**Hand-over after the customer visit: smart button pusher cube**

The customer is a consumer smart-home brand. It owns the app and firmware and wants us to make the hardware. Its users have coffee machines, heaters, gate openers and wall switches with no remote control. They want a small cube that sits beside a button and presses it on command from a phone.

**What it has to do**
- Press with 8 N in normal use, and up to 20 N briefly on stiff switches.
- Reach buttons that stand up to 7 mm proud of the mounting surface, and push some of them to 2 mm below it.
- Hit one key 8 mm across without touching the next.
- Have the button fully down within 1.5 s, also on a weak battery. Buttons resist over their last 4 mm at most.
- Let the user set in the app where the press starts and ends. The setting must survive someone moving the pusher by hand.
- Accept other tips, which the brand will sell later and users change without tools.

**Where it lives**
- Indoors, including porches and unheated garages: −10 to 45 °C, no water.
- Fixed by the user without drilling, on plates and panels.
- At most 55 mm front to back, 40 mm wide and 40 mm high, with everything that sticks out at rest.
- At most 45 g.

**Power and radio**
- No cable. A battery sold in ordinary shops, lasting six months at ten presses a day.
- Battery changed without tools and without taking the product off its plate or panel.
- Bluetooth Low Energy, with radio approval for Europe and the US.

**Business**
- 300,000 a year.
- Ex-works cost under US$8 with battery, without packaging. The brand will drop the project above that.
- White, with no visible screws.

## Design

Positions are in mm from the cube's centre: x toward the button, y sideways, z up.

**1. What the press does to the product**

Drilling is ruled out, so double-sided foam tape holds the cube. The button pushes back on a foot outside the body, so the load tries to peel the cube off. With the pin 25 mm ahead of the centre and a 27 mm square of tape, the tape's front edge sees F/729 + 25.05F/3,280. That is 0.08 MPa at 9 N and 0.18 MPa at 20 N. Acrylic foam tape is usually designed for about 0.085 MPa under short loads. The controller therefore ends a press at 9 N as delivered. 20 N is a setting for short presses, and needs a larger taped base, which has to be worked out.

**2. A straight stroke, so the foot stays on its key**

A swinging arm needs no guide. But with its shaft at mid-height and 25 mm behind the pin, the foot draws in by 9 mm as it goes down 12. With the shaft 45 mm behind the pin, about the most that a 55 mm product allows, it still draws in by 4 mm, half the key.

A slide keeps the foot over an 8 mm key. The foot is 4 mm across, because the slider's play can take 0.7 mm a side: a 6.2 mm foot would leave (8 − 6.2)/2 − 0.7 = 0.2 mm for placing the cube. The stroke is 12 mm: the foot goes from 8.85 mm above the mounting surface to 3.15 mm below it.

**3. Rack and pinion instead of a screw**

A screw would hold its place unpowered. A plain thread is only about 25 % efficient, though. With two gear stages and the same speed, this motor would stall at about 8 N. A rack returns most of the torque, so it wins. The price is that only friction and the motor's cogging hold the arm at rest.

**4. The cell sets the size of the cube**

- Two AAA cells are 44.5 mm long. The arm takes 11.4 of the 55 mm, which leaves 43.6.
- A CR123A is 34.5 mm long. With the 7.5 mm that contacts and walls need, the body is 42 mm high. Laid front to back, the cell's 17 g and about 2 g of longer housing bring the product to 46 g.
- A coin cell with 10 Ω inside holds a 5 Ω motor to 0.2 A, less than half of what 20 N needs.
- A CR2 lithium cell, 15.6 × 27 mm, gives the current, works at −10 °C and is sold in shops.

The cell stands upright at the rear. The depth is then cover 1.2, gap 0.35, cell 15.6, gap 0.3, gearbox 10.7, slider with play 4.75 and front wall 1.6: 34.5 mm, which becomes the cube. Motor, potentiometer and board fit beside the cell.

The rear face is the cover. A door in the base would lie under the tape.

**5. 307:1 between a 3 V motor and 20 N**

The motor is a 10 × 8 × 15 mm brushed can, bought with its pinion: 12,000 rpm and 0.9 mN·m at stall. Cell, driver and leads add 1.3 Ω to its 5 Ω, so it stalls at 0.48 A and 0.71 mN·m.

- The rack pinion has a pitch radius of 4.8 mm. Bushes, rack and guide pass on 0.91 × 0.95 × 0.85 = 0.73, so 20 N needs 0.131 N·m.
- Four meshes pass on 0.66, so the ratio must be at least 279.
- 9/48, 10/48, 10/40 and 10/30 teeth give 307, hence 0.144 N·m and 22 N on a fresh cell.
- Unloaded speed is 12,000/307 = 39 rpm, or 19.6 mm/s.

Three stages would need 6.75:1 each. The last two wheels would then span 48 mm. The module grows from 0.3 to 0.5 through the train and is 0.8 at the rack, because the torque grows.

The first two compound gears are nylon and acetal, for quiet running at speed. The slower gears are glass-filled. All compound gears turn on 1 mm steel pins held at both ends. The output gear runs in bores moulded in the gearbox halves. Ball bearings would cost money for a shaft that turns 143°.

**6. Knowing where the foot is**

Counting motor turns fails once somebody moves the arm by hand. A 210° potentiometer on the output gear reads the true position and needs power only during a move. A pin through pinion and gear case sets its angle at assembly. The hard stops lie 0.3 mm beyond each end of the stroke, and the controller learns both at the last test.

**7. One moulding from rack to tip holder**

Neck, slider, rack and block are one acetal piece. This saves a joint and its assembly cost, and acetal slides well on ABS and PBT. The 14.8 mm block passes out through the 15.7 mm slot from inside.

At 20 N the weakest section, at a tooth gap under the neck, sees at most 20 × 10.7 / 5.0 = 43 MPa. Acetal yields at about 65, but nearer 55 at 45 °C, and the notch of the 0.25 mm tooth root isn't in the sum. So the arm's strength at 20 N isn't shown: peak stress and fatigue have to be worked out, and the 1.06 mm spine behind the teeth thickened. The slider is 17.1 mm long and has 0.15 mm of play a side.

The push pin slides sideways into a T-slot, so the button force never loads its detent. This is the tip that users exchange.

**8. Housing and gearbox**

Shell and cover are white ABS. The gearbox halves are PBT with 30 % glass, which takes up little moisture and keeps the gear centres. Die-cast zinc would be stiffer, but it turns about 5 g of plastic into 22 g and the product into about 55 g. The rear half also holds motor, cell, contacts and board, so the drive can be tested before it goes into the shell.

**9. Board and leads**

The board stands by the side wall away from the cell, with the antenna at the top. Only the bare board and its sockets are in the model yet; module, antenna, driver and pairing button still have to be placed. A ready Bluetooth module shortens approval. Seven short leads run to three plugs of different sizes. None crosses a moving joint.

**Making, at 300,000 a year**
- Eleven plastic pieces are injection moulded. Shell: core from the rear, slides for the square sides. Compound gears: gate marks sunk in dimples.
- Cell contacts: stamped from spring steel in a progressive die, then nickel plated.
- Tape: die-cut acrylic foam.
- Board: FR4, 0.8 mm thick, with module, driver and sockets soldered on.
- Bought: motor, potentiometer, cell, gear pins, four 1.7 × 6 screws, connectors with leads, pull ribbon.

**Assembly**
1. Seat gear pins and motor in the frame. Add the first, second, third and output gears, and grease.
2. Close the gear case with two screws. Press on the output pinion, pin it, press on the potentiometer and draw the pin.
3. Fit contacts, board, plugs and ribbon.
4. Grease rack and guide, put the arm into the shell from the rear and hold it up against a 0.3 mm shim. Slide the drive in and fix it with two screws from behind.
5. Add push pin and cell, teach the stops and test. Snap on the cover and stick on the tape.

For service, a fingernail opens the cover and the ribbon rolls the cell out.

**Check against the brief**

| Target | Verdict |
|---|---|
| 8 N | Met by the drive: 22 N at stall fresh, 18.6 N with 2 V at the motor; the tape's hold is to be tested |
| 20 N | Missed on a cold or spent cell; within the drive's reach on a fresh one, but at over twice the tape's design value, so it needs the larger base, whose hold is to be tested. The gear train must go to about 400:1, for 18.6 × 400/307 = 24 N with 2 V at the motor; room for it in the cube and the strength of its teeth have to be worked out. Stalled on a fresh cell it would push with 22 × 400/307 = 29 N and load the arm to 29 × 10.7/5.0 = 62 MPa, past the yield of acetal at 45 °C, so the rack's spine must be thickened and the controller's 20 N limit has to be tested against a blocked foot |
| 7 mm proud to 2 mm below | Met: 8.85 and 3.15 mm |
| 8 mm key | To be tested: the 4 mm foot leaves 2 mm a side, and the slider's play can take about 0.7 of it (0.25 from sideways play and tilt, and 10 × 0.3/6.2 from twist), so the user must place the cube to within (8 − 4)/2 − 0.7 = 1.3 mm. So small a foot presses harder on soft keys |
| 1.5 s | Met by calculation at 8 N with the 307:1 gears: 1.2 s with 2 V at the motor (8 mm at 13 mm/s, 3 at 7.4, the last at 5). Missed on a switch that resists with 20 N over the full 4 mm: over 2.5 s even on a fresh cell (8 mm at 19.6 mm/s, 4 at 1.8). At 400:1 this press takes 1.4 s (8 mm at 15.1, 4 at 4.6), and 8 N with 2 V at the motor also 1.4 s. Both are within a tenth of the limit and rest on assumed friction losses, so they must be timed on a sample. 20 N with 2 V would still take 3.1 s (8 mm at 10, 4 at 1.75): can the brand accept that? |
| Ends set in the app, kept after hand movement | Position is absolute; firmware to be tested |
| Tips changed without tools | Met by layout; detent, about 10 N, to be tested |
| −10 to 45 °C | To be tested |
| Fixing without drilling | To be tested on real panels |
| 55 × 40 × 40 mm | Met without the larger base: 45.9 × 34.5 × 35 |
| 45 g | Met by estimate without the larger base: 38 g |
| Six months | To be tested: presses at 0.2 A for 2 s use 200 of 800 mAh, which leaves 0.14 mA for standby |
| Cell change without tools, product in place | Met by layout: rear snap cover; its opening force is to be tested |
| Radio approval | To be tested |
| White, no visible screws | Met: all four are inside. With the arm down, the open slot shows some of the gearbox, so gear case and output pinion are moulded in white too |
| US$8 | Not costed, and the project hangs on it: quotes for all pieces and the assembly must be added up before release. Served by the one-piece arm, moulded gears and bushes, and leads that arrive with plugs on |

Weak spots: the slot is unsealed and lets in dust; whether the slider needs a wiping lip has to be found in a wear test. A long press has to ease off to spare the tape, to a force still to be worked out from the tape's creep. There is no brake.

The model that follows still has the 307:1 gears. We can't release it until the new gears, the thicker spine, the larger base and the board's parts are drawn in, the quotes are added up and the brand has answered on the 3.1 s.

design.py (build123d, millimetres) builds the pieces and their assembly, and ends with product, the parts list, where each made piece names the folder of its shop programs. Its other words: bodies: what moves as one, the first standing still; joins: how the copies of a body hold; joints: a tree, each at 0 in the pose drawn; flexible: thin and springy; stops: copies that meet at the end of a range; couples: gears, screws, belts and cables; cables: drawn only; order: each copy with the way it comes from, and how far; show: about six seconds of the product at work; stands: false if it is held, hung or bolted down; mounted: what a wall, door or bench holds; bends: pressed aside as the other moves; yearly: how many are made in a year; spec: the ratings, loads, sizes and flows of such a product; drives: what moves each axis; tools: tool points with their payload; tolerances: datums, sizes and fits that matter, by piece. Part 1 of 2:

FILE: design.py
"""A 34.5 mm cube that presses a button with one sliding arm.

X points out of the slotted face and Z up. Housing pieces are built about the
cube's centre; gears, motor and potentiometer along their own Z, which lies
along X in the product.
"""
from math import acos, cos, degrees, pi, radians, sin, tan

from build123d import *


# Body
CUBE = 34.5
HALF = CUBE / 2
EDGE_R = 3.0
SEAM_X = EDGE_R - HALF  # the rear cover begins where the edge radius does
SEAM_W, SEAM_DEEP = 0.15, 0.1  # hairline where the front radius begins
DRAFT = 0.5
WALL = 1.6
ROOM = HALF - WALL  # half the cavity, at the front wall
ROOM_R = 1.2
KEY = 2.0  # one corner of the cavity is filled, so cover and drive go in one way only
MOUTH = ROOM + (ROOM - SEAM_X) * tan(radians(DRAFT))
EMBED = 0.2  # ribs and bosses start this far inside the wall
TAPE, TAPE_T, TAPE_R = 27.0, 0.5, 2.5
MARK_GAP, MARK_W, MARK_H = 0.2, 0.5, 0.2  # corner arcs that place the tape
CENTRE_Z = TAPE_T + HALF

# Rear cover
NOTCH_W, NOTCH_L, NOTCH_DEEP = 6.6, 0.7, 0.8  # nail notch
COVER_FLOOR_X = -16.05
LIP, LIP_T, LIP_L = 15.85, 1.0, 2.2
SHORT_LIP_L, SHORT_LIP_Y = 1.0, 3.2  # under motor and board
BEAD_X, BEAD_Y, BEAD_W, BEAD_H, GROOVE_DEEP = -13.65, -2.0, 10.0, 0.29, 0.25
BEAD_TOP, ON_ANGLE, HOLD_ANGLE = 0.4, 25, 50
BOARD_STOP_W, MOTOR_STOP_W = 3.0, 4.0
STOP_PLAY = 0.3  # the cover stands this far off cell, board and motor

# Arm, its slot and the push pin
STROKE = 12.0
OVERTRAVEL = 0.3  # from each end of the stroke to the hard stop
ARM_TOP, ARM_W, NECK_T = 14.7, 7.2, 3.1
SLOT_W, SLOT_H, SLOT_R = 8.4, NECK_T + STROKE + 2 * OVERTRAVEL, 0.7
SLOT_Z = ARM_TOP + OVERTRAVEL - SLOT_H / 2
ARM_GAP, BLOCK_L, BLOCK_H = 4.2, 7.2, 14.8
ARM_R, ARM_EDGE_R, THROAT_R = 1.1, 0.4, 1.2
PIN_X = HALF + ARM_GAP + BLOCK_L / 2
BLOCK_Z = ARM_TOP - BLOCK_H
POCKET_W, POCKET_H, POCKET_R, POCKET_Z = 3.6, 7.8, 0.9, 7.9
POCKET_DEEP = 5.6
TEE_W, TEE_T, TEE_LIP, TEE_THROAT = 4.8, 1.2, 1.1, 3.1
TEE_PLAY = 0.05
PIP_Y, PIP_R, PIP_H, PIP_SEAT = 2.6, 0.8, 0.06, 0.03  # detent: height of the pips and depth of their seats, from the slot's sides
TAB_L, TAB_H = 2.4, 0.4  # nail tab under the T-head
PIN_D, PIN_L = 3.0, 6.7
PIN_FLAT_DEEP, PIN_FLAT_L = 0.25, 5.4  # flat on the front of the stem
FOOT_D, FOOT_T, FOOT_CHAMFER = 4.0, 2.1, 0.5

# Slider and its guide
SLIDE_PLAY, RAIL_PLAY = 0.15, 0.1
CASE_X = 10.9  # front face of the gear case
SLIDER_BACK, SLIDER_FACE = CASE_X + SLIDE_PLAY, ROOM - SLIDE_PLAY
SHUTTER_W, SHUTTER_T = 10.0, 1.3
BAND_W, BAND_H = 5.6, 0.3  # raised band behind the slot
SLIDER_BOTTOM = -2.4
SPINE_Y = -1.2  # back of the rack
RIB_T, GUIDE_H = 1.1, 1.3

# Gear train as (module, teeth, profile shift): 307 to 1, the module growing with the torque
PRESSURE_ANGLE = 20
MOTOR_PINION, FIRST_WHEEL = (0.3, 9, 0.45), (0.3, 48, -0.45)
FIRST_PINION, SECOND_WHEEL = (0.3, 10, 0.4), (0.3, 48, 0.3)
SECOND_PINION, THIRD_WHEEL = (0.35, 10, 0.4), (0.35, 40, 0.05)
THIRD_PINION, OUTPUT_WHEEL = (0.5, 10, 0.4), (0.5, 30, 0.1)
RACK_PINION = (0.8, 12, 0.3)
BACKLASH = 0.15  # in modules, taken off the wheels and the rack
WHEEL_ADDENDUM, DEDENDUM, ROOT_ROUND = 1.05, 1.3, 0.4  # in modules
FLOAT, OUTPUT_FLOAT = 0.04, 0.07  # centres are this much short, as the gears float apart on their pins and in their bushes
RACK_W, RACK_ROOT_R = 3.0, 0.25


def pitch_r(gear):
    return gear[0] * gear[1] / 2


def centres(pinion, wheel):
    return pitch_r(pinion) + pitch_r(wheel) + pinion[0] * (pinion[2] + wheel[2])


def step(start, length, angle):
    """The point that lies a length from start, at an angle."""
    return (start[0] + length * cos(radians(angle)), start[1] + length * sin(radians(angle)))


# Axes of the train as (y, z)
OUTPUT_ANGLE, SECOND_ANGLE, MOTOR_ANGLE = 217, 117, -27
OUTPUT_AT = (5.9, 0.6)
FIRST_AT = step(OUTPUT_AT, centres(THIRD_PINION, OUTPUT_WHEEL) - OUTPUT_FLOAT, OUTPUT_ANGLE)
SECOND_AT = step(FIRST_AT, centres(SECOND_PINION, THIRD_WHEEL) - FLOAT, SECOND_ANGLE)
MOTOR_AT = step(FIRST_AT, centres(MOTOR_PINION, FIRST_WHEEL), MOTOR_ANGLE)
RACK_Y = OUTPUT_AT[0] - pitch_r(RACK_PINION) - RACK_PINION[0] * RACK_PINION[2]
RACK_ROOT_Y = RACK_Y - 1.25 * RACK_PINION[0]

# Levels of the train along X; wheels that overlap stay 0.3 apart at the ends of their float
FRAME_X, FRAME_FACE, GEAR_FLOOR, GEAR_ROOF = 0.2, 1.1, 1.5, 9.8
FIRST_X, SECOND_X, THIRD_X, OUTPUT_X = 1.8, 3.25, 4.8, 6.9
FIRST_W, SECOND_W, THIRD_W, OUTPUT_W = 0.9, 1.0, 1.6, 2.7
END_PLAY = 0.07
FIRST_L, SECOND_L, THIRD_L = THIRD_X - END_PLAY - FIRST_X, 3.3, 4.7
GATE_AT, DIMPLE_D, DIMPLE_DEEP = 3.2, 2.0, 0.3  # the compound gears are gated at this radius, in a dimple
AXLE_D, AXLE_L, AXLE_X, GEAR_BORE = 1.0, 10.0, 0.6, 1.06
STUB_D, SHANK_D, JOURNAL_D, BUSH_PLAY = 3.2, 4.2, 4.8, 0.12
HUB_D, RIM_D, WEB_SINK, CORE_D, CORE_L = 6.0, 11.2, 0.6, 1.6, 7.0  # output gear
SQUARE, SQUARE_R, SQUARE_KEY, SQUARE_PRESS = 3.4, 0.4, 0.9, 0.05  # drives the output pinion; one corner is cut
DISH_D, DISH_DEEP = 6.6, 0.3  # sinks the gate marks of pinion and square
SQUARE_L = RACK_W - DISH_DEEP
SECTOR_ANGLE, SECTOR_ARC = 285, 150  # the pinion is solid where the stroke needs no teeth
INDEX_D, INDEX_AT = 1.2, step((0, 0), 4.4, SECTOR_ANGLE)  # timing hole through pinion and gear case

# Gear case and frame
PLATE, PLATE_R, FRAME_W = 15.6, 1.3, 30.8
CASE_WALL, GEAR_CLEAR, PILOT_PLAY = 1.0, 0.5, 0.04
OUTPUT_ROOM, SECOND_ROOM, FIRST_ROOM, PINION_ROOM = 8.1, 7.6, 7.4, 2.4  # radii that the wheels' teeth sweep, to a tenth, and a wider one for the motor's pinion
POST_D, CAP_H = 2.8, 0.6  # seats of the gear pins
SCREW_D, SCREW_L, SCREW_HEAD = 1.7, 6.0, 3.2
PILOT_D, PILOT_L, CLEAR_D, BOSS_D, DRIVER_D = 1.35, 5.5, 1.9, 3.6, 3.8
SHELL_SCREWS = [(-12.3, -11.0), (9.2, 12.3)]
RESTS, REST_L = [(8.0, -12.5), (-8.5, 12.5)], 3.0  # the gear case stands on these and on the two bosses
CASE_SCREWS = [(12.3, -11.5), (-13.15, 12.4)]
AXLE_PLAY, SEAT_POSITION = 0.03, 0.12
SEAT_PLAY, CRUSH, CRUSH_R = 0.1, 0.1, 0.4  # the motor's pocket stands clear, and its ribs are crushed, by so much a side
LEAD_IN, ROOT_R = 0.3, 0.4

# Motor (M20 can) and potentiometer
MOTOR_D, MOTOR_FLATS, MOTOR_L, MOTOR_BOSS_L = 10.0, 8.0, 15.0, 0.6
MOTOR_NOSE_D, MOTOR_SHAFT_D, MOTOR_TAG_AT = 4.0, 1.0, 2.9
SEAT, SEAT_GAP, MOTOR_POCKET = 2.8, 6.0, 6.0
POT, POT_R, POT_L, POT_X = 9.0, 1.5, 3.6, -1.4
POT_FLOAT = 0.15  # the body rides on its shaft, with more room than the output gear has in its bushes
LUG_W, LUG_H, LUG_L, LUG_PLAY = 1.2, 1.2, 1.8, 0.06  # keeps the body from turning
HOOK_W, HOOK_T, HOOK_CATCH, HOOK_NOSE = 2.5, 1.0, 0.3, 0.8
HOOK_WINDOW, HOOK_RELIEF = 1.3, 0.3  # under each hook, and wider than it by so much a side
HOOK_X = POT_X - POT_L - POT_FLOAT
POT_SHAFT_D, POT_FLAT, POT_SHAFT_L = 1.5, 0.4, 4.2
D_HOLE_PLAY, D_RIB_R, D_RIB_CRUSH, D_RIB_PITCH, D_LEAD_L = 0.07, 0.2, 0.05, 0.7, 1.0  # its hole in the output gear
POT_TAG_PITCH, POT_TAG_AT, POT_TAG_L = 2.2, 3.1, 1.2
BUSH_D, BUSH_X, STUB_X = 5.4, POT_X + END_PLAY, POT_X + 0.2  # rear bush of the output gear, and the end of its journal

# Cell bay for IEC CR15H270 (CR2), its contacts and its pull ribbon
CELL_D, CELL_L, NUB_D, NUB_H = 15.6, 27.0, 6.3, 0.8
NUB_LEAST = 0.6  # the lowest nub, which leaves the longest can
CELL_X, CELL_Y, CELL_PLAY = -7.9, -7.5, 0.1
SADDLE_Z, SADDLE_W, COVER_SADDLE_H, FRAME_SADDLE_H = 6.0, 11.0, 1.5, 2.2
END_RIB_PITCH, END_RIB_L, END_RAMP_L, END_RAMP_H = 9.3, 12.0, 1.5, 1.2  # centre the cell before it meets the leaves
SIGN_Z, SIGN_L, SIGN_W = 9.8, 3.4, 0.8  # plus and minus
RIBBON_W, RIBBON_T, RIBBON_R, RIBBON_STUCK, RIBBON_WRAP = 5.0, 0.1, 8.0, 7.0, 220
HOLDER_W, HOLDER_H, HOLDER_L = 6.0, 3.3, 2.2  # blocks that hold the contacts
STRIP_T, LEAF_W, CONTACT_Z = 0.2, 4.0, 14.3
ROOT_L, BARB_AT, BARB_H, DIE_PILOT_D = 3.8, 1.8, 0.2, 1.5
WING_W, WING_L, WING_HOLE_D, WING_HOLE_AT = 7.8, 1.6, 0.8, 3.0
LEAF_FLAT, LEAF_ANGLE, LEAF_PRELOAD, BEND_R = 2.0, 7, 10, 1.5
TIP_ANGLE, TIP_L = 50, 2.2
LEAF_RISE = CONTACT_Z - CELL_L / 2 - STRIP_T
LEAF_L = (LEAF_RISE - (2 * BEND_R + STRIP_T) * (1 - cos(radians(LEAF_ANGLE)))) / sin(radians(LEAF_ANGLE))

# Board, and its JST SH sockets as (ways, place on the board): no plug fits another's socket
BOARD_W, BOARD_H, BOARD_T, BOARD_KEY = 15.5, 29.0, 0.8, 2.0
BOARD_X, BOARD_Y = FRAME_X - BOARD_W / 2, 13.2
BOARD_PLAY, RAIL_L, RAIL_H, RAIL_LAP = 0.1, 10.0, 1.8, 0.7
MOTOR_SOCKET, CELL_SOCKET, POT_SOCKET = (2, (-2.0, -2.95)), (4, (-3.35, 2.35)), (3, (-3.35, 7.65))
SOCKET_ENDS, SOCKET_T, SOCKET_H, SOCKET_FLOOR = 2.0, 2.9, 4.25, 1.3
WAY_PITCH, MATED_H = 1.0, 6.3
WIRE_D = 0.6


def across(x):
    """The plane square to X at x; its own axes are Y and Z."""
    return Plane.YZ.offset(x)


def teeth(gear, thin=0.0, addendum=1.0):
    """An involute spur outline with round roots and a tooth on +X; thin and addendum are in modules."""
    module, count, shift = gear
    alpha = radians(PRESSURE_ANGLE)
    base = pitch_r(gear) * cos(alpha)
    root = pitch_r(gear) + module * (shift - DEDENDUM)
    tip = pitch_r(gear) + module * (shift + addendum)
    foot = max(base, root + module * ROOT_ROUND)
    pitch = 360 / count

    def on_flank(radius, side, tooth):
        roll = acos(min(base / radius, 1))
        half = (pi / 2 + 2 * shift * tan(alpha) - thin) / count + tan(alpha) - alpha - tan(roll) + roll
        return step((0, 0), radius, tooth * pitch + side * degrees(half))

    with BuildSketch(mode=Mode.PRIVATE) as outline:
        with BuildLine():
            for k in range(count):
                for side in (-1, 1):
                    ThreePointArc(*[on_flank(r, side, k) for r in (foot, (3 * foot + 2 * tip) / 5, tip)])
                RadiusArc(on_flank(tip, -1, k), on_flank(tip, 1, k), -tip)
                ThreePointArc(on_flank(foot, 1, k), step((0, 0), root, (k + 0.5) * pitch), on_flank(foot, -1, k + 1))
        make_face()
    return outline.sketch


def gear_room(grow):
    """The outline that wraps the whole train, on the plane square to X."""
    rounds = [(OUTPUT_AT, OUTPUT_ROOM), (SECOND_AT, SECOND_ROOM), (FIRST_AT, FIRST_ROOM), (MOTOR_AT, PINION_ROOM)]
    with BuildSketch(mode=Mode.PRIVATE) as outline:
        with BuildLine():
            ways = []
            for (a, ra), (b, rb) in zip(rounds, rounds[1:] + rounds[:1]):
                span = Vector(b) - Vector(a)
                ways.append(-span.get_signed_angle(Vector(-1, 0), Vector(0, 0, 1)) + 180 - degrees(acos((ra - rb) / span.length)))
                Line(step(a, ra + grow, ways[-1]), step(b, rb + grow, ways[-1]))
            for k, (centre, radius) in enumerate(rounds):
                CenterArc(centre, radius + grow, ways[k - 1], (ways[k] - ways[k - 1]) % 360)
        make_face()
    return outline.sketch


def keyed(width, height, radius, key=KEY):
    """A rounded rectangle with its lower left corner cut off."""
    with BuildSketch(mode=Mode.PRIVATE) as outline:
        Rectangle(width, height)
        chamfer(outline.vertices().sort_by_distance((-width, -height))[0], key)
        if radius:
            fillet(outline.vertices(), radius)
    return outline.sketch


def flat_can(grow):
    """The motor's section: a round with two flats."""
    with BuildSketch(mode=Mode.PRIVATE) as outline:
        Circle(MOTOR_D / 2 + grow)
        Rectangle(MOTOR_FLATS + 2 * grow, 2 * MOTOR_D, mode=Mode.INTERSECT)
    return outline.sketch


def motor_seat():
    """The motor's pocket, with two crush ribs on each flat and on each round."""
    with BuildSketch(mode=Mode.PRIVATE) as outline:
        add(flat_can(SEAT_PLAY))
        with GridLocations(MOTOR_FLATS + 2 * (CRUSH_R - CRUSH), MOTOR_FLATS / 3, 2, 2):
            Circle(CRUSH_R, mode=Mode.SUBTRACT)
        with PolarLocations(MOTOR_D / 2 + CRUSH_R - CRUSH, 4, 45):
            Circle(CRUSH_R, mode=Mode.SUBTRACT)
    return outline.sketch


def rim_edges(part, x, around, within):
    """The edges at level x that lie within a distance of any of the (y, z) points."""
    return part.edges().filter_by(lambda edge: all(
        abs(point.X - x) < 1e-4 and any((point - Vector(x, *at)).length < within for at in around) for point in (edge @ 0, edge @ 0.5)))


def bead_section(height, top):
    """A snap bead or its groove, from the rear edge of its top."""
    with BuildSketch(mode=Mode.PRIVATE) as outline:
        Polygon((-(height + EMBED) / tan(radians(HOLD_ANGLE)), -EMBED), (top + (height + EMBED) / tan(radians(ON_ANGLE)), -EMBED),
                (top, height), (0, height), align=None)
    return outline.sketch


def make_shell():
    with BuildPart() as shell:
        Box(CUBE, CUBE, CUBE)
        fillet(shell.edges(), EDGE_R)
        split(bisect_by=across(SEAM_X))
        add(shell_room(), mode=Mode.SUBTRACT)
        # Slot for the arm
        with BuildSketch(across(HALF)):
            with Locations((0, SLOT_Z)):
                RectangleRounded(SLOT_W, SLOT_H, SLOT_R)
        extrude(amount=-EDGE_R, mode=Mode.SUBTRACT)
        # Guide ribs for the slider; one also shuts the output pinion in
        guide_y = SHUTTER_W / 2 + SLIDE_PLAY + RIB_T / 2
        with BuildSketch(across(ROOM + EMBED)):
            with Locations((-guide_y, 0), (guide_y, 0)):
                Rectangle(RIB_T, 2 * (ROOM - ROOM_R))
        extrude(amount=-GUIDE_H - EMBED)
        # Bosses and rests that carry the drive
        with BuildSketch(across(CASE_X)):
            with Locations(*SHELL_SCREWS):
                Circle(BOSS_D / 2)
            with Locations(*RESTS):
                RectangleRounded(CASE_WALL, REST_L, ROOT_R)
        extrude(amount=ROOM - CASE_X + EMBED, taper=-DRAFT)
        fillet(rim_edges(shell, ROOM, SHELL_SCREWS, BOSS_D / 2 + 0.1), ROOT_R / 2)
        with Locations(Plane((CASE_X, 0, 0), (0, 1, 0), (-1, 0, 0))):
            with Locations(*[(y, -z) for y, z in SHELL_SCREWS]):
                CounterSinkHole(PILOT_D / 2, SCREW_D / 2 + 0.05, PILOT_L, 90)
        # Grooves for the cover's beads
        wall_z = MOUTH - (BEAD_X - SEAM_X) * tan(radians(DRAFT))
        with BuildSketch(Plane.XZ.offset(-BEAD_Y)):
            with Locations((BEAD_X, wall_z)):
                add(bead_section(GROOVE_DEEP, BEAD_TOP + 0.3))
            mirror(about=Plane.XZ)
        extrude(amount=BEAD_W / 2 + 0.5, both=True, mode=Mode.SUBTRACT)
        # Corner marks for the tape
        with BuildSketch(Plane.XY.offset(-HALF)):
            RectangleRounded(TAPE + 2 * (MARK_GAP + MARK_W), TAPE + 2 * (MARK_GAP + MARK_W), TAPE_R + MARK_GAP + MARK_W)
            RectangleRounded(TAPE + 2 * MARK_GAP, TAPE + 2 * MARK_GAP, TAPE_R + MARK_GAP, mode=Mode.SUBTRACT)
            Rectangle(CUBE, TAPE - 2 * TAPE_R, mode=Mode.SUBTRACT)
            Rectangle(TAPE - 2 * TAPE_R, CUBE, mode=Mode.SUBTRACT)
        extrude(amount=-MARK_H)
        # Hairline round the front, which hides the step between slides and cavity
        with BuildSketch(across(-SEAM_X)):
            Rectangle(2 * CUBE, 2 * CUBE)
            RectangleRounded(CUBE - 2 * SEAM_DEEP, CUBE - 2 * SEAM_DEEP, EDGE_R - SEAM_DEEP, mode=Mode.SUBTRACT)
        extrude(amount=-SEAM_W, mode=Mode.SUBTRACT)
    return shell.part


def shell_room():
    # The drafted cavity of the shell
    with BuildPart(mode=Mode.PRIVATE) as room:
        with BuildSketch(across(SEAM_X)):
            add(keyed(2 * MOUTH, 2 * MOUTH, 0))
        extrude(amount=ROOM - SEAM_X, taper=DRAFT)
        fillet(room.edges().filter_by(lambda edge: edge.center().X > SEAM_X + 1), ROOM_R)
    return room.part


def make_rear_cover():
    with BuildPart() as cover:
        Box(CUBE, CUBE, CUBE)
        fillet(cover.edges(), EDGE_R)
        split(bisect_by=across(SEAM_X), keep=Keep.BOTTOM)
        # Keyed lip with a lead-in
        with BuildSketch(across(SEAM_X)):
            add(keyed(2 * LIP, 2 * LIP, ROOM_R + 0.1))
        extrude(amount=LIP_L, taper=DRAFT)
        chamfer(cover.edges().group_by(Axis.X)[-1], 0.25)
        with BuildSketch(across(SEAM_X + LIP_L)):
            add(keyed(2 * (LIP - LIP_T), 2 * (LIP - LIP_T), ROOM_R - 0.4, KEY - 0.6))
        extrude(amount=COVER_FLOOR_X - SEAM_X - LIP_L, taper=DRAFT, mode=Mode.SUBTRACT)
        fillet(rim_edges(cover, COVER_FLOOR_X, [(0, 0)], CUBE), ROOT_R)
        # The lip is short under motor and board, so it swings past them as the cover is prised off
        with Locations((SEAM_X + SHORT_LIP_L, SHORT_LIP_Y, 2 * LIP_T - LIP)):
            Box(LIP_L, HALF, EDGE_R, align=(Align.MIN, Align.MIN, Align.MAX), mode=Mode.SUBTRACT)
        # Snap beads: a gentle ramp to go on, a steeper one that holds and lets go under a nail
        with BuildSketch(Plane.XZ.offset(-BEAD_Y)):
            with Locations((BEAD_X, LIP)):
                add(bead_section(BEAD_H, BEAD_TOP))
            mirror(about=Plane.XZ)
        extrude(amount=BEAD_W / 2, both=True)
        # Saddles behind the cell
        with BuildSketch(across(COVER_FLOOR_X)):
            with Locations((CELL_Y, -SADDLE_Z), (CELL_Y, SADDLE_Z)):
                Rectangle(SADDLE_W, RIB_T)
        extrude(amount=COVER_SADDLE_H)
        with BuildSketch(Plane.XY):
            with Locations((CELL_X, CELL_Y)):
                Circle(CELL_D / 2 + STOP_PLAY)
        extrude(amount=SADDLE_Z + RIB_T, both=True, mode=Mode.SUBTRACT)
        # Stops that keep the board in its slots
        with BuildSketch(across(COVER_FLOOR_X)):
            with Locations((LIP - LIP_T - BOARD_STOP_W / 2 + EMBED, 0)):
                with GridLocations(0, 2 * SADDLE_Z, 1, 2):
                    Rectangle(BOARD_STOP_W, RIB_T)
        extrude(amount=FRAME_X - BOARD_W - STOP_PLAY - COVER_FLOOR_X)
        # Stop behind the motor
        with BuildSketch(across(COVER_FLOOR_X)):
            with Locations(MOTOR_AT):
                Rectangle(RIB_T, MOTOR_STOP_W)
        extrude(amount=FRAME_X - MOTOR_L - MOTOR_BOSS_L - STOP_PLAY - COVER_FLOOR_X)
        # Nail notches
        with Locations((SEAM_X, 0, HALF), (SEAM_X, 0, -HALF)):
            Box(NOTCH_L, NOTCH_W, 2 * NOTCH_DEEP, align=(Align.MAX, Align.CENTER, Align.CENTER), mode=Mode.SUBTRACT)
    return cover.part


def tee_outline(width, radius):
    """One level of the T-joint, seen from above: round about the pin, open to the arm's far side."""
    with BuildSketch(mode=Mode.PRIVATE) as outline:
        with Locations((0, -width / 2)):
            Rectangle(width, (width + ARM_W) / 2, align=(Align.CENTER, Align.MIN))
        fillet(outline.vertices().group_by(Axis.Y)[0], radius)
    return outline.sketch


def pips(height):
    """The two rounds of the push pin's detent, standing a height beyond the sides of the T-slot."""
    with BuildSketch(mode=Mode.PRIVATE) as outline:
        with Locations((0, PIP_Y)):
            with GridLocations(TEE_W + 2 * (height - PIP_R), 0, 2, 1):
                Circle(PIP_R)
    return outline.sketch


def make_arm():
    """Arm, slider and rack in one: the block passes through the shell's slot from inside."""
    block_back, block_front, neck_z = HALF + ARM_GAP, HALF + ARM_GAP + BLOCK_L, ARM_TOP - NECK_T
    module = RACK_PINION[0]
    slider_z, slider_l = (ARM_TOP + SLIDER_BOTTOM) / 2, ARM_TOP - SLIDER_BOTTOM
    with BuildPart() as arm:
        # Neck and block
        with BuildSketch(Plane.XZ) as side:
            Polygon((SLIDER_FACE - SHUTTER_T / 2, ARM_TOP), (SLIDER_FACE - SHUTTER_T / 2, neck_z), (block_back, neck_z),
                    (block_back, BLOCK_Z), (block_front, BLOCK_Z), (block_front, ARM_TOP), align=None)
            fillet(side.vertices().sort_by_distance((block_back, neck_z))[0], THROAT_R)
            fillet(side.vertices().sort_by_distance((block_front, ARM_TOP))[0], ARM_R + 0.1)
        extrude(amount=ARM_W / 2, taper=DRAFT)
        flank = arm.faces().sort_by(Axis.Y)[0].edges()
        fillet(flank.filter_by(lambda e: e.center().Z > ARM_TOP - 0.5 or e.center().X > block_front - 0.5), ARM_R)
        under = arm.edges().filter_by(lambda e: e.center().Y < -0.1 and e.center().X > SLIDER_FACE)
        fillet(under.filter_by(lambda e: e.center().Z < BLOCK_Z + 0.1
                               or e.center().Y < 0.01 - ARM_W / 2 and e.center().X < block_back + 0.1 and e.center().Z < neck_z + 0.1), ARM_EDGE_R)
        # The slider's plate closes the slot below the neck
        with BuildSketch(Plane.XZ):
            with Locations((SLIDER_FACE - SHUTTER_T / 2, slider_z)):
                RectangleRounded(SHUTTER_T, slider_l, 0.4)
        extrude(amount=SHUTTER_W / 2, taper=DRAFT)
        # It is set back on each side of a band, between the lands at its ends
        with Locations((SLIDER_FACE - BAND_H, -BAND_W / 2, SLOT_Z - SLOT_H / 2 - OVERTRAVEL)):
            Box(2 * BAND_H, SHUTTER_W, STROKE, align=(Align.MIN, Align.MAX, Align.MIN), mode=Mode.SUBTRACT)
        mirror(about=Plane.XZ)
        # Rack with round roots
        with BuildSketch(across(SLIDER_BACK)) as rack:
            with Locations((SPINE_Y, slider_z)):
                Rectangle(RACK_ROOT_Y - SPINE_Y, slider_l, align=(Align.MIN, Align.CENTER))
            half = module * (pi / 2 - BACKLASH) / 2
            slope = module * tan(radians(PRESSURE_ANGLE))
            with Locations(*[(RACK_Y, OUTPUT_AT[1] + (k + 0.5) * pi * module) for k in range(-1, 6)]):
                Polygon((-1.25 * module, -half - 1.25 * slope), (module, slope - half),
                        (module, half - slope), (-1.25 * module, half + 1.25 * slope), align=None)
            with Locations((0, slider_z)):
                Rectangle(SHUTTER_W, slider_l, mode=Mode.INTERSECT)
            fillet(rack.vertices().filter_by(lambda v: abs(v.X - RACK_ROOT_Y) < 1e-4 and abs(v.Y - slider_z) < slider_l / 2 - 0.1), RACK_ROOT_R)
        extrude(amount=SLIDER_FACE - SHUTTER_T / 2 - SLIDER_BACK)
        # Pocket that cores the block
        with BuildSketch(Plane.XZ.offset(-ARM_W / 2)):
            with Locations((PIN_X, BLOCK_Z + POCKET_Z)):
                RectangleRounded(POCKET_W, POCKET_H, POCKET_R)
        extrude(amount=POCKET_DEEP, taper=2 * DRAFT, mode=Mode.SUBTRACT)
        # T-slot for the push pin
        extrude(Pos(PIN_X, 0, BLOCK_Z) * tee_outline(TEE_THROAT, 1.5), TEE_LIP, mode=Mode.SUBTRACT)
        extrude(Pos(PIN_X, 0, BLOCK_Z + TEE_LIP) * tee_outline(TEE_W, 1.0), TEE_T, mode=Mode.SUBTRACT)
        # Seats of the detent
        extrude(Pos(PIN_X, 0, BLOCK_Z + TEE_LIP) * pips(PIP_SEAT), TEE_T, mode=Mode.SUBTRACT)
    return arm.part


def make_push_pin():
    with BuildPart() as pin:
        with BuildSketch(Plane.XZ):
            Polygon((0, 0), (0, -PIN_L - FOOT_T), (FOOT_D / 2 - FOOT_CHAMFER, -PIN_L - FOOT_T), (FOOT_D / 2, -PIN_L - FOOT_T + FOOT_CHAMFER),
                    (FOOT_D / 2, -PIN_L), (PIN_D / 2, -PIN_L), (PIN_D / 2, 0), align=None)
        revolve(axis=Axis.Z)
        # T-head, flush with the arm's far side
        extrude(tee_outline(TEE_THROAT - 0.06, 1.5), TEE_LIP + TEE_PLAY)
        extrude(Pos(0, 0, TEE_LIP + TEE_PLAY) * tee_outline(TEE_W - 2 * TEE_PLAY, 1.05), TEE_T - TEE_PLAY)
        chamfer(pin.edges().group_by(Axis.Z)[-1], 0.2)
        # Two pips click home in the last millimetre, at about 10 N; the rest of the way the head slides freely
        extrude(Pos(0, 0, TEE_LIP + 2 * TEE_PLAY) * pips(PIP_H), TEE_T - LEAD_IN - TEE_PLAY)
        # Tab by which a nail draws the pin out, close under the head so that it doesn't cock
        with BuildSketch(Plane.YZ):
            with Locations((ARM_W / 2, 0)):
                Polygon((0, 0), (-TAB_L, 0), (-TAB_L, -TAB_H), (-TAB_H, -TAB_H), align=None)
        extrude(amount=TEE_THROAT / 2 - 0.03, both=True)
        # Flat on the stem
        with Locations((PIN_D / 2 - PIN_FLAT_DEEP, 0, -TAB_H)):
            Box(PIN_D, PIN_D, PIN_FLAT_L, align=(Align.MIN, Align.CENTER, Align.MAX), mode=Mode.SUBTRACT)
    return pin.part


def make_tape():
    with BuildPart() as tape:
        with BuildSketch():
            RectangleRounded(TAPE, TAPE, TAPE_R)
        extrude(amount=TAPE_T)
    return tape.part


def make_gear_case():
    # Front half of the gearbox, with the slider's bed on its face
    with BuildPart() as case:
        with BuildSketch(across(GEAR_ROOF)):
            add(keyed(2 * PLATE, 2 * PLATE, PLATE_R))
        extrude(amount=CASE_X - GEAR_ROOF)
        # Wall round the train; it drops over the frame's pilot
        extrude(across(FRAME_FACE) * gear_room(GEAR_CLEAR + CASE_WALL), GEAR_ROOF - FRAME_FACE, dir=(1, 0, 0), taper=-DRAFT)
        extrude(across(FRAME_FACE) * gear_room(GEAR_CLEAR), GEAR_ROOF - FRAME_FACE, dir=(1, 0, 0), taper=DRAFT, mode=Mode.SUBTRACT)
        # Notch for the block of the lower contact
        with BuildSketch(across(FRAME_FACE)):
            with Locations((CELL_Y, -PLATE)):
                Rectangle(HOLDER_W + 2 * SLIDE_PLAY, HOLDER_H + SLIDE_PLAY, align=(Align.CENTER, Align.MIN))
        extrude(amount=FRAME_X + ROOT_L + LEAD_IN - FRAME_FACE, mode=Mode.SUBTRACT)
        # Rail behind the rack, and the lower stop
        with BuildSketch(across(CASE_X)):
            with Locations((SPINE_Y - RAIL_PLAY, 0)):
                Rectangle(RIB_T, 2 * PLATE, align=(Align.MAX, Align.CENTER))
            with Locations((SPINE_Y - RAIL_PLAY, -PLATE)):
                Rectangle(RACK_Y - SPINE_Y, PLATE + SLIDER_BOTTOM - STROKE - OVERTRAVEL, align=Align.MIN)
        extrude(amount=RACK_W - SLIDE_PLAY)
        # Posts with blind seats for the pins, capped on the face; they keep the gears at their levels
        with BuildSketch(across(CASE_X)):
            with Locations(FIRST_AT, SECOND_AT):
                Circle(POST_D / 2)
            with Locations((SPINE_Y - RAIL_PLAY, 0)):
                Rectangle(PLATE, 2 * PLATE, align=(Align.MIN, Align.CENTER), mode=Mode.SUBTRACT)
        extrude(amount=CAP_H)
        for at, level in ((FIRST_AT, THIRD_X + THIRD_L + END_PLAY), (SECOND_AT, SECOND_X + SECOND_L + END_PLAY)):
            with BuildSketch(across(level)):
                with Locations(at):
                    Circle(POST_D / 2)
            extrude(amount=GEAR_ROOF - level)
            with BuildSketch(across(level)):
                with Locations(at):
                    Circle((AXLE_D + AXLE_PLAY) / 2)
            extrude(amount=AXLE_X + AXLE_L + 2 * END_PLAY - level, mode=Mode.SUBTRACT)
            chamfer(rim_edges(case, level, [at], AXLE_D), LEAD_IN / 2)
        # Bushing, timing hole and screw holes
        with Locations(across(CASE_X)):
            with Locations(OUTPUT_AT):
                Hole((JOURNAL_D + BUSH_PLAY) / 2, CASE_X - GEAR_ROOF)
                with Locations(INDEX_AT):
                    Hole(INDEX_D / 2, CASE_X - GEAR_ROOF)
            with Locations(*SHELL_SCREWS, *CASE_SCREWS):
                Hole(CLEAR_D / 2, CASE_X - GEAR_ROOF)
        chamfer(rim_edges(case, GEAR_ROOF, [OUTPUT_AT], HUB_D / 2), LEAD_IN / 2)
        fillet(rim_edges(case, GEAR_ROOF, [SECOND_AT], 2), ROOT_R)
    return case.part


def hook_windows():
    """The openings under the potentiometer's hooks, on the plane square to X."""
    with BuildSketch(mode=Mode.PRIVATE) as outline:
        with Locations(OUTPUT_AT):
            with GridLocations(POT + 2 * POT_FLOAT - HOOK_WINDOW, 0, 2, 1):
                Rectangle(HOOK_WINDOW, HOOK_W + 2 * HOOK_RELIEF)
    return outline.sketch


def make_frame():
    # Rear half of the gearbox, with seats for motor, potentiometer, cell, contacts and board
    with BuildPart() as frame:
        with BuildSketch(across(FRAME_X)):
            add(keyed(FRAME_W, 2 * PLATE, 0.8))
        extrude(amount=FRAME_FACE - FRAME_X)
        # Pilot for the gear case, thrust pads and screw posts
        extrude(across(FRAME_FACE) * gear_room(GEAR_CLEAR - PILOT_PLAY), GEAR_FLOOR - FRAME_FACE, dir=(1, 0, 0))
        chamfer(frame.edges().group_by(Axis.X)[-1], LEAD_IN / 2)
        with BuildSketch(across(GEAR_FLOOR)):
            with Locations(FIRST_AT):
                Circle(POST_D / 2)
        extrude(amount=FIRST_X - END_PLAY - GEAR_FLOOR)
        with BuildSketch(across(GEAR_FLOOR)):
            with Locations(SECOND_AT):
                Circle(POST_D / 2)
            with Locations(FIRST_AT):
                Circle(FIRST_ROOM + LEAD_IN, mode=Mode.SUBTRACT)
        extrude(amount=SECOND_X - END_PLAY - GEAR_FLOOR)
        with BuildSketch(across(FRAME_FACE)):
            with Locations(*CASE_SCREWS):
                Circle(BOSS_D / 2)
        extrude(amount=GEAR_ROOF - FRAME_FACE, taper=2 * DRAFT)
        fillet(rim_edges(frame, FRAME_FACE, CASE_SCREWS, BOSS_D / 2 + 0.1), ROOT_R)
        # Blocks for the contacts; the lower one stands in a notch of the gear case's wall
        with BuildSketch(across(FRAME_FACE)):
            with Locations((CELL_Y, PLATE)):
                Rectangle(HOLDER_W, HOLDER_H, align=(Align.CENTER, Align.MAX))
            mirror(about=Plane.XZ)
            add(gear_room(GEAR_CLEAR - LEAD_IN / 3), mode=Mode.SUBTRACT)
        extrude(amount=HOLDER_L)
        # Pocket for the motor, open toward the potentiometer
        with BuildSketch(across(FRAME_X)):
            with Locations(MOTOR_AT):
                add(flat_can(RIB_T + 0.05))
            with Locations((MOTOR_AT[0], MOTOR_AT[1] + 2.5)):
                Rectangle(2 * MOTOR_D, MOTOR_D, align=(Align.CENTER, Align.MIN), mode=Mode.SUBTRACT)
        extrude(amount=-MOTOR_POCKET, taper=2 * DRAFT)
        with BuildSketch(across(FRAME_X)):
            with Locations(MOTOR_AT):
                add(flat_can(RIB_T - 0.1))
                Rectangle(SEAT_GAP, MOTOR_D, align=(Align.CENTER, Align.MIN), mode=Mode.SUBTRACT)
        extrude(amount=-SEAT)
        extrude(across(FRAME_X) * Pos(MOTOR_AT) * motor_seat(), SEAT, dir=(-1, 0, 0), mode=Mode.SUBTRACT)
        extrude(across(FRAME_X - MOTOR_POCKET) * Pos(MOTOR_AT) * flat_can(SEAT_PLAY + 0.1), MOTOR_POCKET - SEAT, dir=(1, 0, 0), taper=2 * DRAFT, mode=Mode.SUBTRACT)
        # Rear bush of the output gear; the potentiometer is pressed on until it meets this
        with BuildSketch(across(FRAME_X)):
            with Locations(OUTPUT_AT):
                Circle(BUSH_D / 2)
        extrude(amount=BUSH_X - FRAME_X)
        # Fork for the potentiometer's lug, with a lead-in
        side = POT / 2 + POT_FLOAT
        with BuildSketch(Plane((0, OUTPUT_AT[0], OUTPUT_AT[1] + side), (0, 1, 0), (0, 0, 1))):
            gap, end = (LUG_W + LUG_PLAY) / 2, LUG_L - POT_X
            Polygon((gap, -FRAME_X), (gap + RIB_T, -FRAME_X), (gap + RIB_T - 0.05, end), (gap + LEAD_IN, end), (gap, end - 2 * LEAD_IN), align=None)
            mirror(about=Plane.YZ)
        extrude(amount=LUG_H + LEAD_IN)
        # Two hooks catch behind it, each over a window in the plate
        with BuildSketch(Plane((0, *OUTPUT_AT), (0, 1, 0), (0, 0, 1))):
            barb = POT / 2 - HOOK_CATCH
            Polygon((side, -FRAME_X), (side + HOOK_T + 0.05, -FRAME_X), (side + HOOK_T - 0.05, -HOOK_X),
                    (side + HOOK_T - 0.2, HOOK_NOSE - HOOK_X), (side, HOOK_NOSE - HOOK_X), (barb, 0.1 - HOOK_X), (barb, -HOOK_X), (side, -HOOK_X), align=None)
            mirror(about=Plane.YZ)
        extrude(amount=HOOK_W / 2, both=True)
        extrude(across(FRAME_X) * hook_windows(), GEAR_FLOOR - FRAME_X, dir=(1, 0, 0), mode=Mode.SUBTRACT)
        # Saddles for the cell
        with BuildSketch(across(FRAME_X)):
            with Locations((CELL_Y, -SADDLE_Z), (CELL_Y, SADDLE_Z)):
                Rectangle(SADDLE_W, RIB_T)
        extrude(amount=-FRAME_SADDLE_H)
        with BuildSketch(Plane.XY):
            with Locations((CELL_X, CELL_Y)):
                Circle(CELL_D / 2 + CELL_PLAY)
        extrude(amount=SADDLE_Z + RIB_T, both=True, mode=Mode.SUBTRACT)
        # Ribs on each side of the leaves, with ramps that centre the cell between them.
        # The nub passes between the lower pair, so these stand higher and carry the can's shoulder.
        rib_end = FRAME_X - END_RIB_L
        for end, can_z in ((1, CELL_L / 2), (-1, CELL_L / 2 - NUB_LEAST)):
            rib_z = can_z + CELL_PLAY
            with BuildSketch(across(FRAME_X)):
                with Locations((CELL_Y, end * (PLATE + rib_z) / 2)):
                    with GridLocations(END_RIB_PITCH, 0, 2, 1):
                        Rectangle(RIB_T, PLATE - rib_z)
            extrude(amount=-END_RIB_L, taper=DRAFT)
            with BuildSketch(Plane.XZ.offset(-CELL_Y)):
                with Locations((rib_end, end * rib_z)):
                    Polygon((0, 0), (END_RAMP_L, 0), (0, end * END_RAMP_H), align=None)
            extrude(amount=END_RIB_PITCH, both=True, mode=Mode.SUBTRACT)
        # Minus above and plus below, raised on the floor of the bay
        with BuildSketch(across(FRAME_X)):
            with Locations((CELL_Y, SIGN_Z), (CELL_Y, -SIGN_Z)):
                Rectangle(SIGN_L, SIGN_W)
            with Locations((CELL_Y, -SIGN_Z)):
                Rectangle(SIGN_W, SIGN_L)
        extrude(amount=-MARK_H)
        # Rails with edge slots for the board
        slot_y = BOARD_Y - BOARD_T / 2
        with BuildSketch(across(FRAME_X)):
            with GridLocations(0, BOARD_H - 2 * RAIL_LAP + RAIL_H, 1, 2):
                with Locations((slot_y, 0)):
                    RectangleRounded(BOARD_T + 2 * (BOARD_PLAY + RIB_T), RAIL_H, ROOT_R)
        extrude(amount=-RAIL_L, taper=DRAFT)
        with BuildSketch(across(FRAME_X)):
            with Locations((slot_y, 0)):
                Rectangle(BOARD_T + 2 * BOARD_PLAY, BOARD_H + 3 * BOARD_PLAY)
        extrude(amount=-RAIL_L, taper=-DRAFT, mode=Mode.SUBTRACT)
        # Contact slots: two lips outside the blade and one rib inside it
        with BuildSketch(across(FRAME_X)):
            with Locations((CELL_Y, CONTACT_Z)):
                Rectangle(LEAF_W, STRIP_T + 0.8, align=(Align.CENTER, Align.MAX))
                Rectangle(LEAF_W - 1.6, 2, align=(Align.CENTER, Align.MIN))
            with Locations((CELL_Y, CONTACT_Z - STRIP_T)):
                Rectangle(1.2, 1, align=(Align.CENTER, Align.MAX), mode=Mode.SUBTRACT)
            mirror(about=Plane.XZ)
        extrude(amount=ROOT_L, mode=Mode.SUBTRACT)
        # Bushing, motor nose, pin seats, pilots and ways for the driver
        with Locations(across(GEAR_ROOF)):
            with Locations(OUTPUT_AT):
                Hole((STUB_D + BUSH_PLAY) / 2, GEAR_ROOF - BUSH_X)
            with Locations(MOTOR_AT):
                Hole((MOTOR_NOSE_D + 0.1) / 2, GEAR_ROOF - FRAME_X)
            with Locations(FIRST_AT, SECOND_AT):
                Hole((AXLE_D + AXLE_PLAY) / 2, GEAR_ROOF - AXLE_X)
            with Locations(*CASE_SCREWS):
                CounterSinkHole(PILOT_D / 2, SCREW_D / 2 + 0.05, PILOT_L, 90)
            with Locations(*SHELL_SCREWS):
                Hole(DRIVER_D / 2, GEAR_ROOF - FRAME_X)
        chamfer(rim_edges(frame, FIRST_X - END_PLAY, [FIRST_AT], AXLE_D) + rim_edges(frame, SECOND_X - END_PLAY, [SECOND_AT], AXLE_D), LEAD_IN / 2)
        # The screw posts are cored from behind
        with BuildSketch(across(FRAME_X)):
            with Locations(*CASE_SCREWS):
                Circle(PILOT_D / 2 + 0.1)
        extrude(amount=GEAR_ROOF - PILOT_L - FRAME_X - 0.9, taper=2 * DRAFT, mode=Mode.SUBTRACT)
    return frame.part


def compound_gear(wheel, wheel_w, pinion, length):
    # A wheel with a pinion on its face, to run on a pin; a dimple sinks the gate mark
    with BuildPart() as gear:
        extrude(teeth(wheel, BACKLASH, WHEEL_ADDENDUM), wheel_w, dir=(0, 0, 1))
        extrude(teeth(pinion), length, dir=(0, 0, 1))
        Hole(GEAR_BORE / 2)
        chamfer(gear.edges().group_by(Axis.Z)[0].sort_by_distance((0, 0, 0))[0], LEAD_IN / 2)
        with Locations((GATE_AT, 0, 0)):
            Cone(DIMPLE_D / 2, DIMPLE_D / 2 - DIMPLE_DEEP, DIMPLE_DEEP, align=(Align.CENTER, Align.CENTER, Align.MIN), mode=Mode.SUBTRACT)
    return gear.part


def make_first_gear():
    return compound_gear(FIRST_WHEEL, FIRST_W, FIRST_PINION, FIRST_L)


def make_second_gear():
    return compound_gear(SECOND_WHEEL, SECOND_W, SECOND_PINION, SECOND_L)


def make_third_gear():
    return compound_gear(THIRD_WHEEL, THIRD_W, THIRD_PINION, THIRD_L)


def pot_shaft_section(grow):
    """The potentiometer's D-shaft."""
    with BuildSketch(mode=Mode.PRIVATE) as outline:
        Circle(POT_SHAFT_D / 2 + grow)
        with Locations((POT_FLAT + grow, 0)):
            Rectangle(POT_SHAFT_D, 2 * POT_SHAFT_D, align=(Align.MIN, Align.CENTER), mode=Mode.SUBTRACT)
    return outline.sketch


def make_output_gear():
    # Runs in both halves of the gearbox and turns the potentiometer
    stub_end, rear_shoulder = STUB_X - OUTPUT_X, GEAR_FLOOR + END_PLAY - OUTPUT_X
    shoulder, square_end = SLIDER_BACK - OUTPUT_X, SLIDER_BACK + SQUARE_L - OUTPUT_X
    with BuildPart() as gear:
        extrude(teeth(OUTPUT_WHEEL, BACKLASH, WHEEL_ADDENDUM), OUTPUT_W, dir=(0, 0, 1))
        # Web between rim and hub
        with BuildSketch(Plane.XY, Plane.XY.offset(OUTPUT_W)):
            Circle(RIM_D / 2)
            Circle(HUB_D / 2, mode=Mode.SUBTRACT)
        extrude(amount=WEB_SINK, both=True, mode=Mode.SUBTRACT)
        # Rear journal and its shoulder, thrust collar, front journal and square
        with BuildSketch(Plane.XZ):
            collar = GEAR_ROOF - END_PLAY - OUTPUT_X
            Polygon((0, stub_end), (STUB_D / 2 - LEAD_IN, stub_end), (STUB_D / 2, stub_end + LEAD_IN), (STUB_D / 2, rear_shoulder),
                    (SHANK_D / 2, rear_shoulder), (SHANK_D / 2 + 0.1, 0), (HUB_D / 2, 0), (HUB_D / 2, collar), (JOURNAL_D / 2, collar),
                    (JOURNAL_D / 2, shoulder - LEAD_IN / 2), ((JOURNAL_D - LEAD_IN) / 2, shoulder), (0, shoulder), align=None)
        revolve(axis=Axis.Z)
        with BuildSketch(Plane.XY.offset(shoulder)):
            add(keyed(SQUARE, SQUARE, SQUARE_R, SQUARE_KEY))
        extrude(amount=square_end - shoulder)
        chamfer(gear.edges().group_by(Axis.Z)[-1], LEAD_IN)
        with BuildSketch(Plane.XY.offset(square_end)):
            Circle(CORE_D / 2)
        extrude(amount=-CORE_L, taper=DRAFT, mode=Mode.SUBTRACT)
        # Three crush ribs grip the D-shaft, so the position is read without play
        extrude(Pos(0, 0, stub_end) * pot_shaft_section(D_HOLE_PLAY), POT_SHAFT_L + LEAD_IN, mode=Mode.SUBTRACT)
        with BuildSketch(Plane.XY.offset(stub_end + D_LEAD_L)):
            out = D_RIB_R - D_RIB_CRUSH
            with Locations((POT_FLAT + out, -D_RIB_PITCH / 2), (POT_FLAT + out, D_RIB_PITCH / 2), (-POT_SHAFT_D / 2 - out, 0)):
                Circle(D_RIB_R)
        extrude(amount=POT_SHAFT_L + LEAD_IN - D_LEAD_L)
    return gear.part


def make_output_pinion():
    # Drives the rack
    with BuildPart() as pinion:
        # A solid sector keeps the potentiometer off its ends: if the mesh is a tooth out, it blocks the drive's way in or the test stroke
        module, _, shift = RACK_PINION
        tip = pitch_r(RACK_PINION) + module * (1 + shift)
        with BuildSketch():
            with BuildLine():
                rim = CenterArc((0, 0), tip, SECTOR_ANGLE - SECTOR_ARC / 2, SECTOR_ARC)
                Polyline(rim @ 1, (0, 0), rim @ 0)
            make_face()
            add(teeth(RACK_PINION))
        extrude(amount=RACK_W, dir=(0, 0, 1))
        # The teeth are chamfered where they slide into the rack
        with BuildSketch(Plane.XZ):
            with Locations((pitch_r(RACK_PINION), RACK_W)):
                Polygon((0, 0), (1.2, 0), (1.2, -2 * DISH_DEEP), align=None)
        revolve(axis=Axis.Z, mode=Mode.SUBTRACT)
        # It is pressed on the keyed square, up to the journal's shoulder
        with BuildSketch():
            add(keyed(SQUARE - SQUARE_PRESS, SQUARE - SQUARE_PRESS, SQUARE_R, SQUARE_KEY))
            with Locations(INDEX_AT):
                Circle(INDEX_D / 2)
        extrude(amount=RACK_W, mode=Mode.SUBTRACT)
        with Locations((0, 0, RACK_W)):
            Hole(DISH_D / 2, DISH_DEEP)
    return pinion.part

def contact_root():
    """Barbed root and solder wings of a contact, in the flat."""
    half = LEAF_W / 2
    with BuildSketch(mode=Mode.PRIVATE) as outline:
        Polygon((0, LEAF_FLAT), (0, -ROOT_L), (half - 0.5, -ROOT_L), (half - 0.1, 0.8 - ROOT_L), (half + BARB_H, -BARB_AT),
                (half, -BARB_AT), (half, 0), (WING_W / 2, 0), (WING_W / 2, WING_L), (half, WING_L), (half, LEAF_FLAT), align=None)
        with Locations((WING_HOLE_AT, WING_L / 2)):
            Circle(WING_HOLE_D / 2, mode=Mode.SUBTRACT)
        mirror(about=Plane.YZ)
        with Locations((0, -ROOT_L / 2)):
            Circle(DIE_PILOT_D / 2, mode=Mode.SUBTRACT)
    return outline.sketch


def make_cell_contact():
    # A leaf that presses on one pole of the cell, drawn as fitted
    mid_r = BEND_R + STRIP_T / 2
    with BuildPart() as contact:
        extrude(contact_root(), STRIP_T, dir=(0, 0, 1))
        with BuildLine(mode=Mode.PRIVATE) as path:
            rise = JernArc((LEAF_FLAT, STRIP_T / 2), (1, 0), mid_r, LEAF_ANGLE)
            leaf = PolarLine(rise @ 1, LEAF_L, LEAF_ANGLE)
            crest = JernArc(leaf @ 1, leaf % 1, mid_r, -TIP_ANGLE)
            PolarLine(crest @ 1, TIP_L, LEAF_ANGLE - TIP_ANGLE)
        with BuildSketch(Plane.YZ):
            trace(path.line.edges(), STRIP_T)
        extrude(amount=LEAF_W / 2, both=True)
    return contact.part


def make_ribbon():
    # Stuck to the floor of the bay and laid round the cell: a pull on its tail rolls the cell out
    with BuildPart() as ribbon:
        with BuildLine(mode=Mode.PRIVATE) as path:
            stuck = Line((-RIBBON_T / 2, -RIBBON_STUCK), (-RIBBON_T / 2, 0))
            JernArc(stuck @ 1, stuck % 1, RIBBON_R, RIBBON_WRAP)
        with BuildSketch():
            trace(path.line.edges(), RIBBON_T)
        extrude(amount=RIBBON_W / 2, both=True)
    return ribbon.part


def make_board():
    # Bare board, with a cut corner that tells which way it goes in
    with BuildPart() as board:
        with BuildSketch() as outline:
            Rectangle(BOARD_W, BOARD_H)
            chamfer(outline.vertices().sort_by_distance((-BOARD_W, BOARD_H))[0], BOARD_KEY)
        extrude(amount=BOARD_T)
    return board.part


def make_motor():
    with BuildPart() as motor:
        extrude(flat_can(0), -MOTOR_L)
        chamfer(motor.edges().group_by(Axis.Z)[-1], LEAD_IN)
        Cylinder(MOTOR_NOSE_D / 2, 1.0, align=(Align.CENTER, Align.CENTER, Align.MIN))
        with BuildSketch(Plane.XY.offset(-MOTOR_L)):
            Circle(1.5)
        extrude(amount=-MOTOR_BOSS_L)
        with BuildSketch(Plane.XY.offset(-MOTOR_L)):
            with GridLocations(2 * MOTOR_TAG_AT, 0, 2, 1):
                Rectangle(0.3, 1.2)
        extrude(amount=-MOTOR_BOSS_L)
        with Locations((0, 0, 1.0)):
            Hole(MOTOR_SHAFT_D / 2 + 0.02, MOTOR_L)
    return motor.part


def make_motor_rotor():
    """The motor's shaft with the brass pinion that it is sold with."""
    with BuildPart() as rotor:
        with BuildSketch(Plane.XY.offset(1.1 - MOTOR_L)):
            Circle(MOTOR_SHAFT_D / 2)
        extrude(amount=MOTOR_L + 2.2)
        extrude(Pos(0, 0, 1.3) * teeth(MOTOR_PINION, addendum=0.9), 1.8, dir=(0, 0, 1))
    return rotor.part


def make_potentiometer():
    with BuildPart() as pot:
        with BuildSketch():
            RectangleRounded(POT, POT, POT_R)
        extrude(amount=-POT_L)
        chamfer(pot.edges().group_by(Axis.Z)[-1], LEAD_IN)
        # Locating lug and three tags, on the upper side
        with Locations((0, POT / 2 - LEAD_IN, 0)):
            Box(LUG_W, LUG_H + LEAD_IN, LUG_L, align=(Align.CENTER, Align.MIN, Align.MAX))
        with Locations((0, POT / 2, -POT_TAG_AT)):
            with GridLocations(POT_TAG_PITCH, 0, 3, 1):
                Box(0.9, POT_TAG_L, 0.3, align=(Align.CENTER, Align.MIN, Align.CENTER))
        CounterBoreHole(POT_SHAFT_D / 2 + 0.02, STUB_D / 2 + 0.6, 0.5, POT_L - 0.6)
    return pot.part


def make_potentiometer_shaft():
    with BuildPart() as shaft:
        with BuildSketch():
            Circle(POT_SHAFT_D / 2)
        extrude(amount=0.7 - POT_L)
        extrude(pot_shaft_section(0), POT_SHAFT_L)
        chamfer(shaft.edges().group_by(Axis.Z)[-1], LEAD_IN / 2)
    return shaft.part


def make_cell():
    """IEC CR15H270 at its largest size."""
    with BuildPart() as cell:
        with BuildSketch(Plane.XY.offset(-CELL_L / 2)):
            Circle(CELL_D / 2)
        extrude(amount=CELL_L - NUB_H)
        fillet(cell.edges().filter_by(GeomType.CIRCLE), 0.6)
        with Locations((0, 0, CELL_L / 2)):
            Cylinder(NUB_D / 2, NUB_H, align=(Align.CENTER, Align.CENTER, Align.MAX))
    return cell.part


def plug_section(ways, grow):
    """JST SH, 1 mm pitch: the housing with its two key ribs."""
    with BuildSketch(mode=Mode.PRIVATE) as outline:
        Rectangle(ways * WAY_PITCH + 0.4 + 2 * grow, 1.8 + 2 * grow)
        with Locations((0, 0.4)):
            Rectangle(ways * WAY_PITCH + 1.0 + 2 * grow, 0.6 + 2 * grow)
    return outline.sketch


def make_socket(ways):
    with BuildPart() as socket:
        with BuildSketch():
            Rectangle(ways * WAY_PITCH + SOCKET_ENDS, SOCKET_T)
        extrude(amount=SOCKET_H)
        extrude(Pos(0, 0, SOCKET_FLOOR) * plug_section(ways, 0), SOCKET_H, mode=Mode.SUBTRACT)
    return socket.part


def make_plug(ways):
    with BuildPart() as plug:
        extrude(Pos(0, 0, SOCKET_FLOOR) * plug_section(ways, 0.01), MATED_H - SOCKET_FLOOR)
        with BuildSketch(Plane.XY.offset(MATED_H)):
            Rectangle(ways * WAY_PITCH + SOCKET_ENDS, SOCKET_T - 0.1)
        extrude(amount=-1.2)
    return plug.part


def make_gear_pin():
    with BuildPart() as pin:
        Cylinder(AXLE_D / 2, AXLE_L, align=(Align.CENTER, Align.CENTER, Align.MIN))
        chamfer(pin.edges().filter_by(GeomType.CIRCLE), 0.1)
    return pin.part


def make_screw():
    with BuildPart() as screw:
        with BuildSketch(Plane.XZ):
            Polygon((0, -SCREW_L), (0.15, -SCREW_L), (SCREW_D / 2, 0.8 * SCREW_D - SCREW_L), (SCREW_D / 2, 0),
                    (SCREW_HEAD / 2, 0), (SCREW_HEAD / 2, 0.8), (1.1, 1.4), (0, 1.4), align=None)
        revolve(axis=Axis.Z)
        with BuildSketch(Plane.XY.offset(1.4)):
            Rectangle(1.7, 0.4)
            Rectangle(0.4, 1.7)
        extrude(amount=-0.8, mode=Mode.SUBTRACT)
    return screw.part


def meshed(turn, gear, mate, toward):
    """The angle of a mate that lies in the direction toward from a gear turned by turn."""
    return toward + 180 + 180 / mate[1] - (turn - toward) * gear[1] / mate[1]


THIRD_TURN = meshed(0, OUTPUT_WHEEL, THIRD_PINION, OUTPUT_ANGLE)
SECOND_TURN = meshed(THIRD_TURN, THIRD_WHEEL, SECOND_PINION, SECOND_ANGLE)
FIRST_TURN = meshed(SECOND_TURN, SECOND_WHEEL, FIRST_PINION, SECOND_ANGLE + 180)
MOTOR_TURN = meshed(FIRST_TURN, FIRST_WHEEL, MOTOR_PINION, MOTOR_ANGLE)
CENTRE = Location((0, 0, CENTRE_Z))
ON_BOARD = CENTRE * Location(Plane((BOARD_X, BOARD_Y, 0), (1, 0, 0), (0, -1, 0)))


def on_axis(x, at, turn=0):
    """The place of a piece whose own Z lies along X, through at = (y, z)."""
    return CENTRE * Location(across(x)) * Location((*at, 0), turn)


def at_socket(socket):
    """The place of a socket, and of its plug."""
    return ON_BOARD * Location((*socket[1], BOARD_T))


def at_pole(end):
    """The place of the contact at the cell's upper (1) or lower (-1) pole."""
    return CENTRE * Location(Plane((FRAME_X, CELL_Y, end * CONTACT_Z), (0, -end, 0), (0, 0, -end)))


if __name__ == "__main__":
    screw, gear_pin, contact = make_screw(), make_gear_pin(), make_cell_contact()
    assembly = Compound(children=[
        CENTRE * make_shell(),  # Shell-1
        CENTRE * make_rear_cover(),  # Rear cover-1
        Location((0, 0, 0)) * make_tape(),  # Mounting tape-1
        CENTRE * make_arm(),  # Arm with rack slider-1
        CENTRE * Location((PIN_X, 0, BLOCK_Z)) * make_push_pin(),  # Push pin-1
        CENTRE * make_frame(),  # Frame-1
        CENTRE * make_gear_case(),  # Gear case-1
        on_axis(FRAME_X, MOTOR_AT) * make_motor(),  # Motor-1
        on_axis(FRAME_X, MOTOR_AT, MOTOR_TURN) * make_motor_rotor(),  # Motor rotor-1
        on_axis(FIRST_X, FIRST_AT, FIRST_TURN) * make_first_gear(),  # First gear-1
        on_axis(SECOND_X, SECOND_AT, SECOND_TURN) * make_second_gear(),  # Second gear-1
        on_axis(THIRD_X, FIRST_AT, THIRD_TURN) * make_third_gear(),  # Third gear-1
        on_axis(OUTPUT_X, OUTPUT_AT) * make_output_gear(),  # Output gear-1
        on_axis(SLIDER_BACK, OUTPUT_AT) * make_output_pinion(),  # Output pinion-1
        *[on_axis(AXLE_X, at) * gear_pin for at in (FIRST_AT, SECOND_AT)],  # Gear pin
        on_axis(POT_X, OUTPUT_AT) * make_potentiometer(),  # Potentiometer-1
        on_axis(POT_X, OUTPUT_AT) * make_potentiometer_shaft(),  # Potentiometer shaft-1
        ON_BOARD * make_board(),  # Control board-1
        at_socket(MOTOR_SOCKET) * make_socket(MOTOR_SOCKET[0]),  # Motor socket-1
        at_socket(MOTOR_SOCKET) * make_plug(MOTOR_SOCKET[0]),  # Motor plug-1
        at_socket(CELL_SOCKET) * make_socket(CELL_SOCKET[0]),  # Supply socket-1
        at_socket(CELL_SOCKET) * make_plug(CELL_SOCKET[0]),  # Supply plug-1
        at_socket(POT_SOCKET) * make_socket(POT_SOCKET[0]),  # Sensor socket-1
        at_socket(POT_SOCKET) * make_plug(POT_SOCKET[0]),  # Sensor plug-1
        *[at_pole(end) * contact for end in (1, -1)],  # Cell contact
        CENTRE * Location((CELL_X, CELL_Y, 0), (180, 0, 0)) * make_cell(),  # CR2 cell-1
        CENTRE * Location((FRAME_X, CELL_Y, 0)) * make_ribbon(),  # Pull ribbon-1
        *[on_axis(CASE_X, at) * screw for at in CASE_SCREWS],  # Screw
        *[on_axis(GEAR_ROOF, at) * Rotation(180, 0, 0) * screw for at in SHELL_SCREWS],  # Screw
    ])


def spot(x, y, z):
    """A point about the cube's centre, in the product's frame."""
    return [x, y, z + CENTRE_Z]
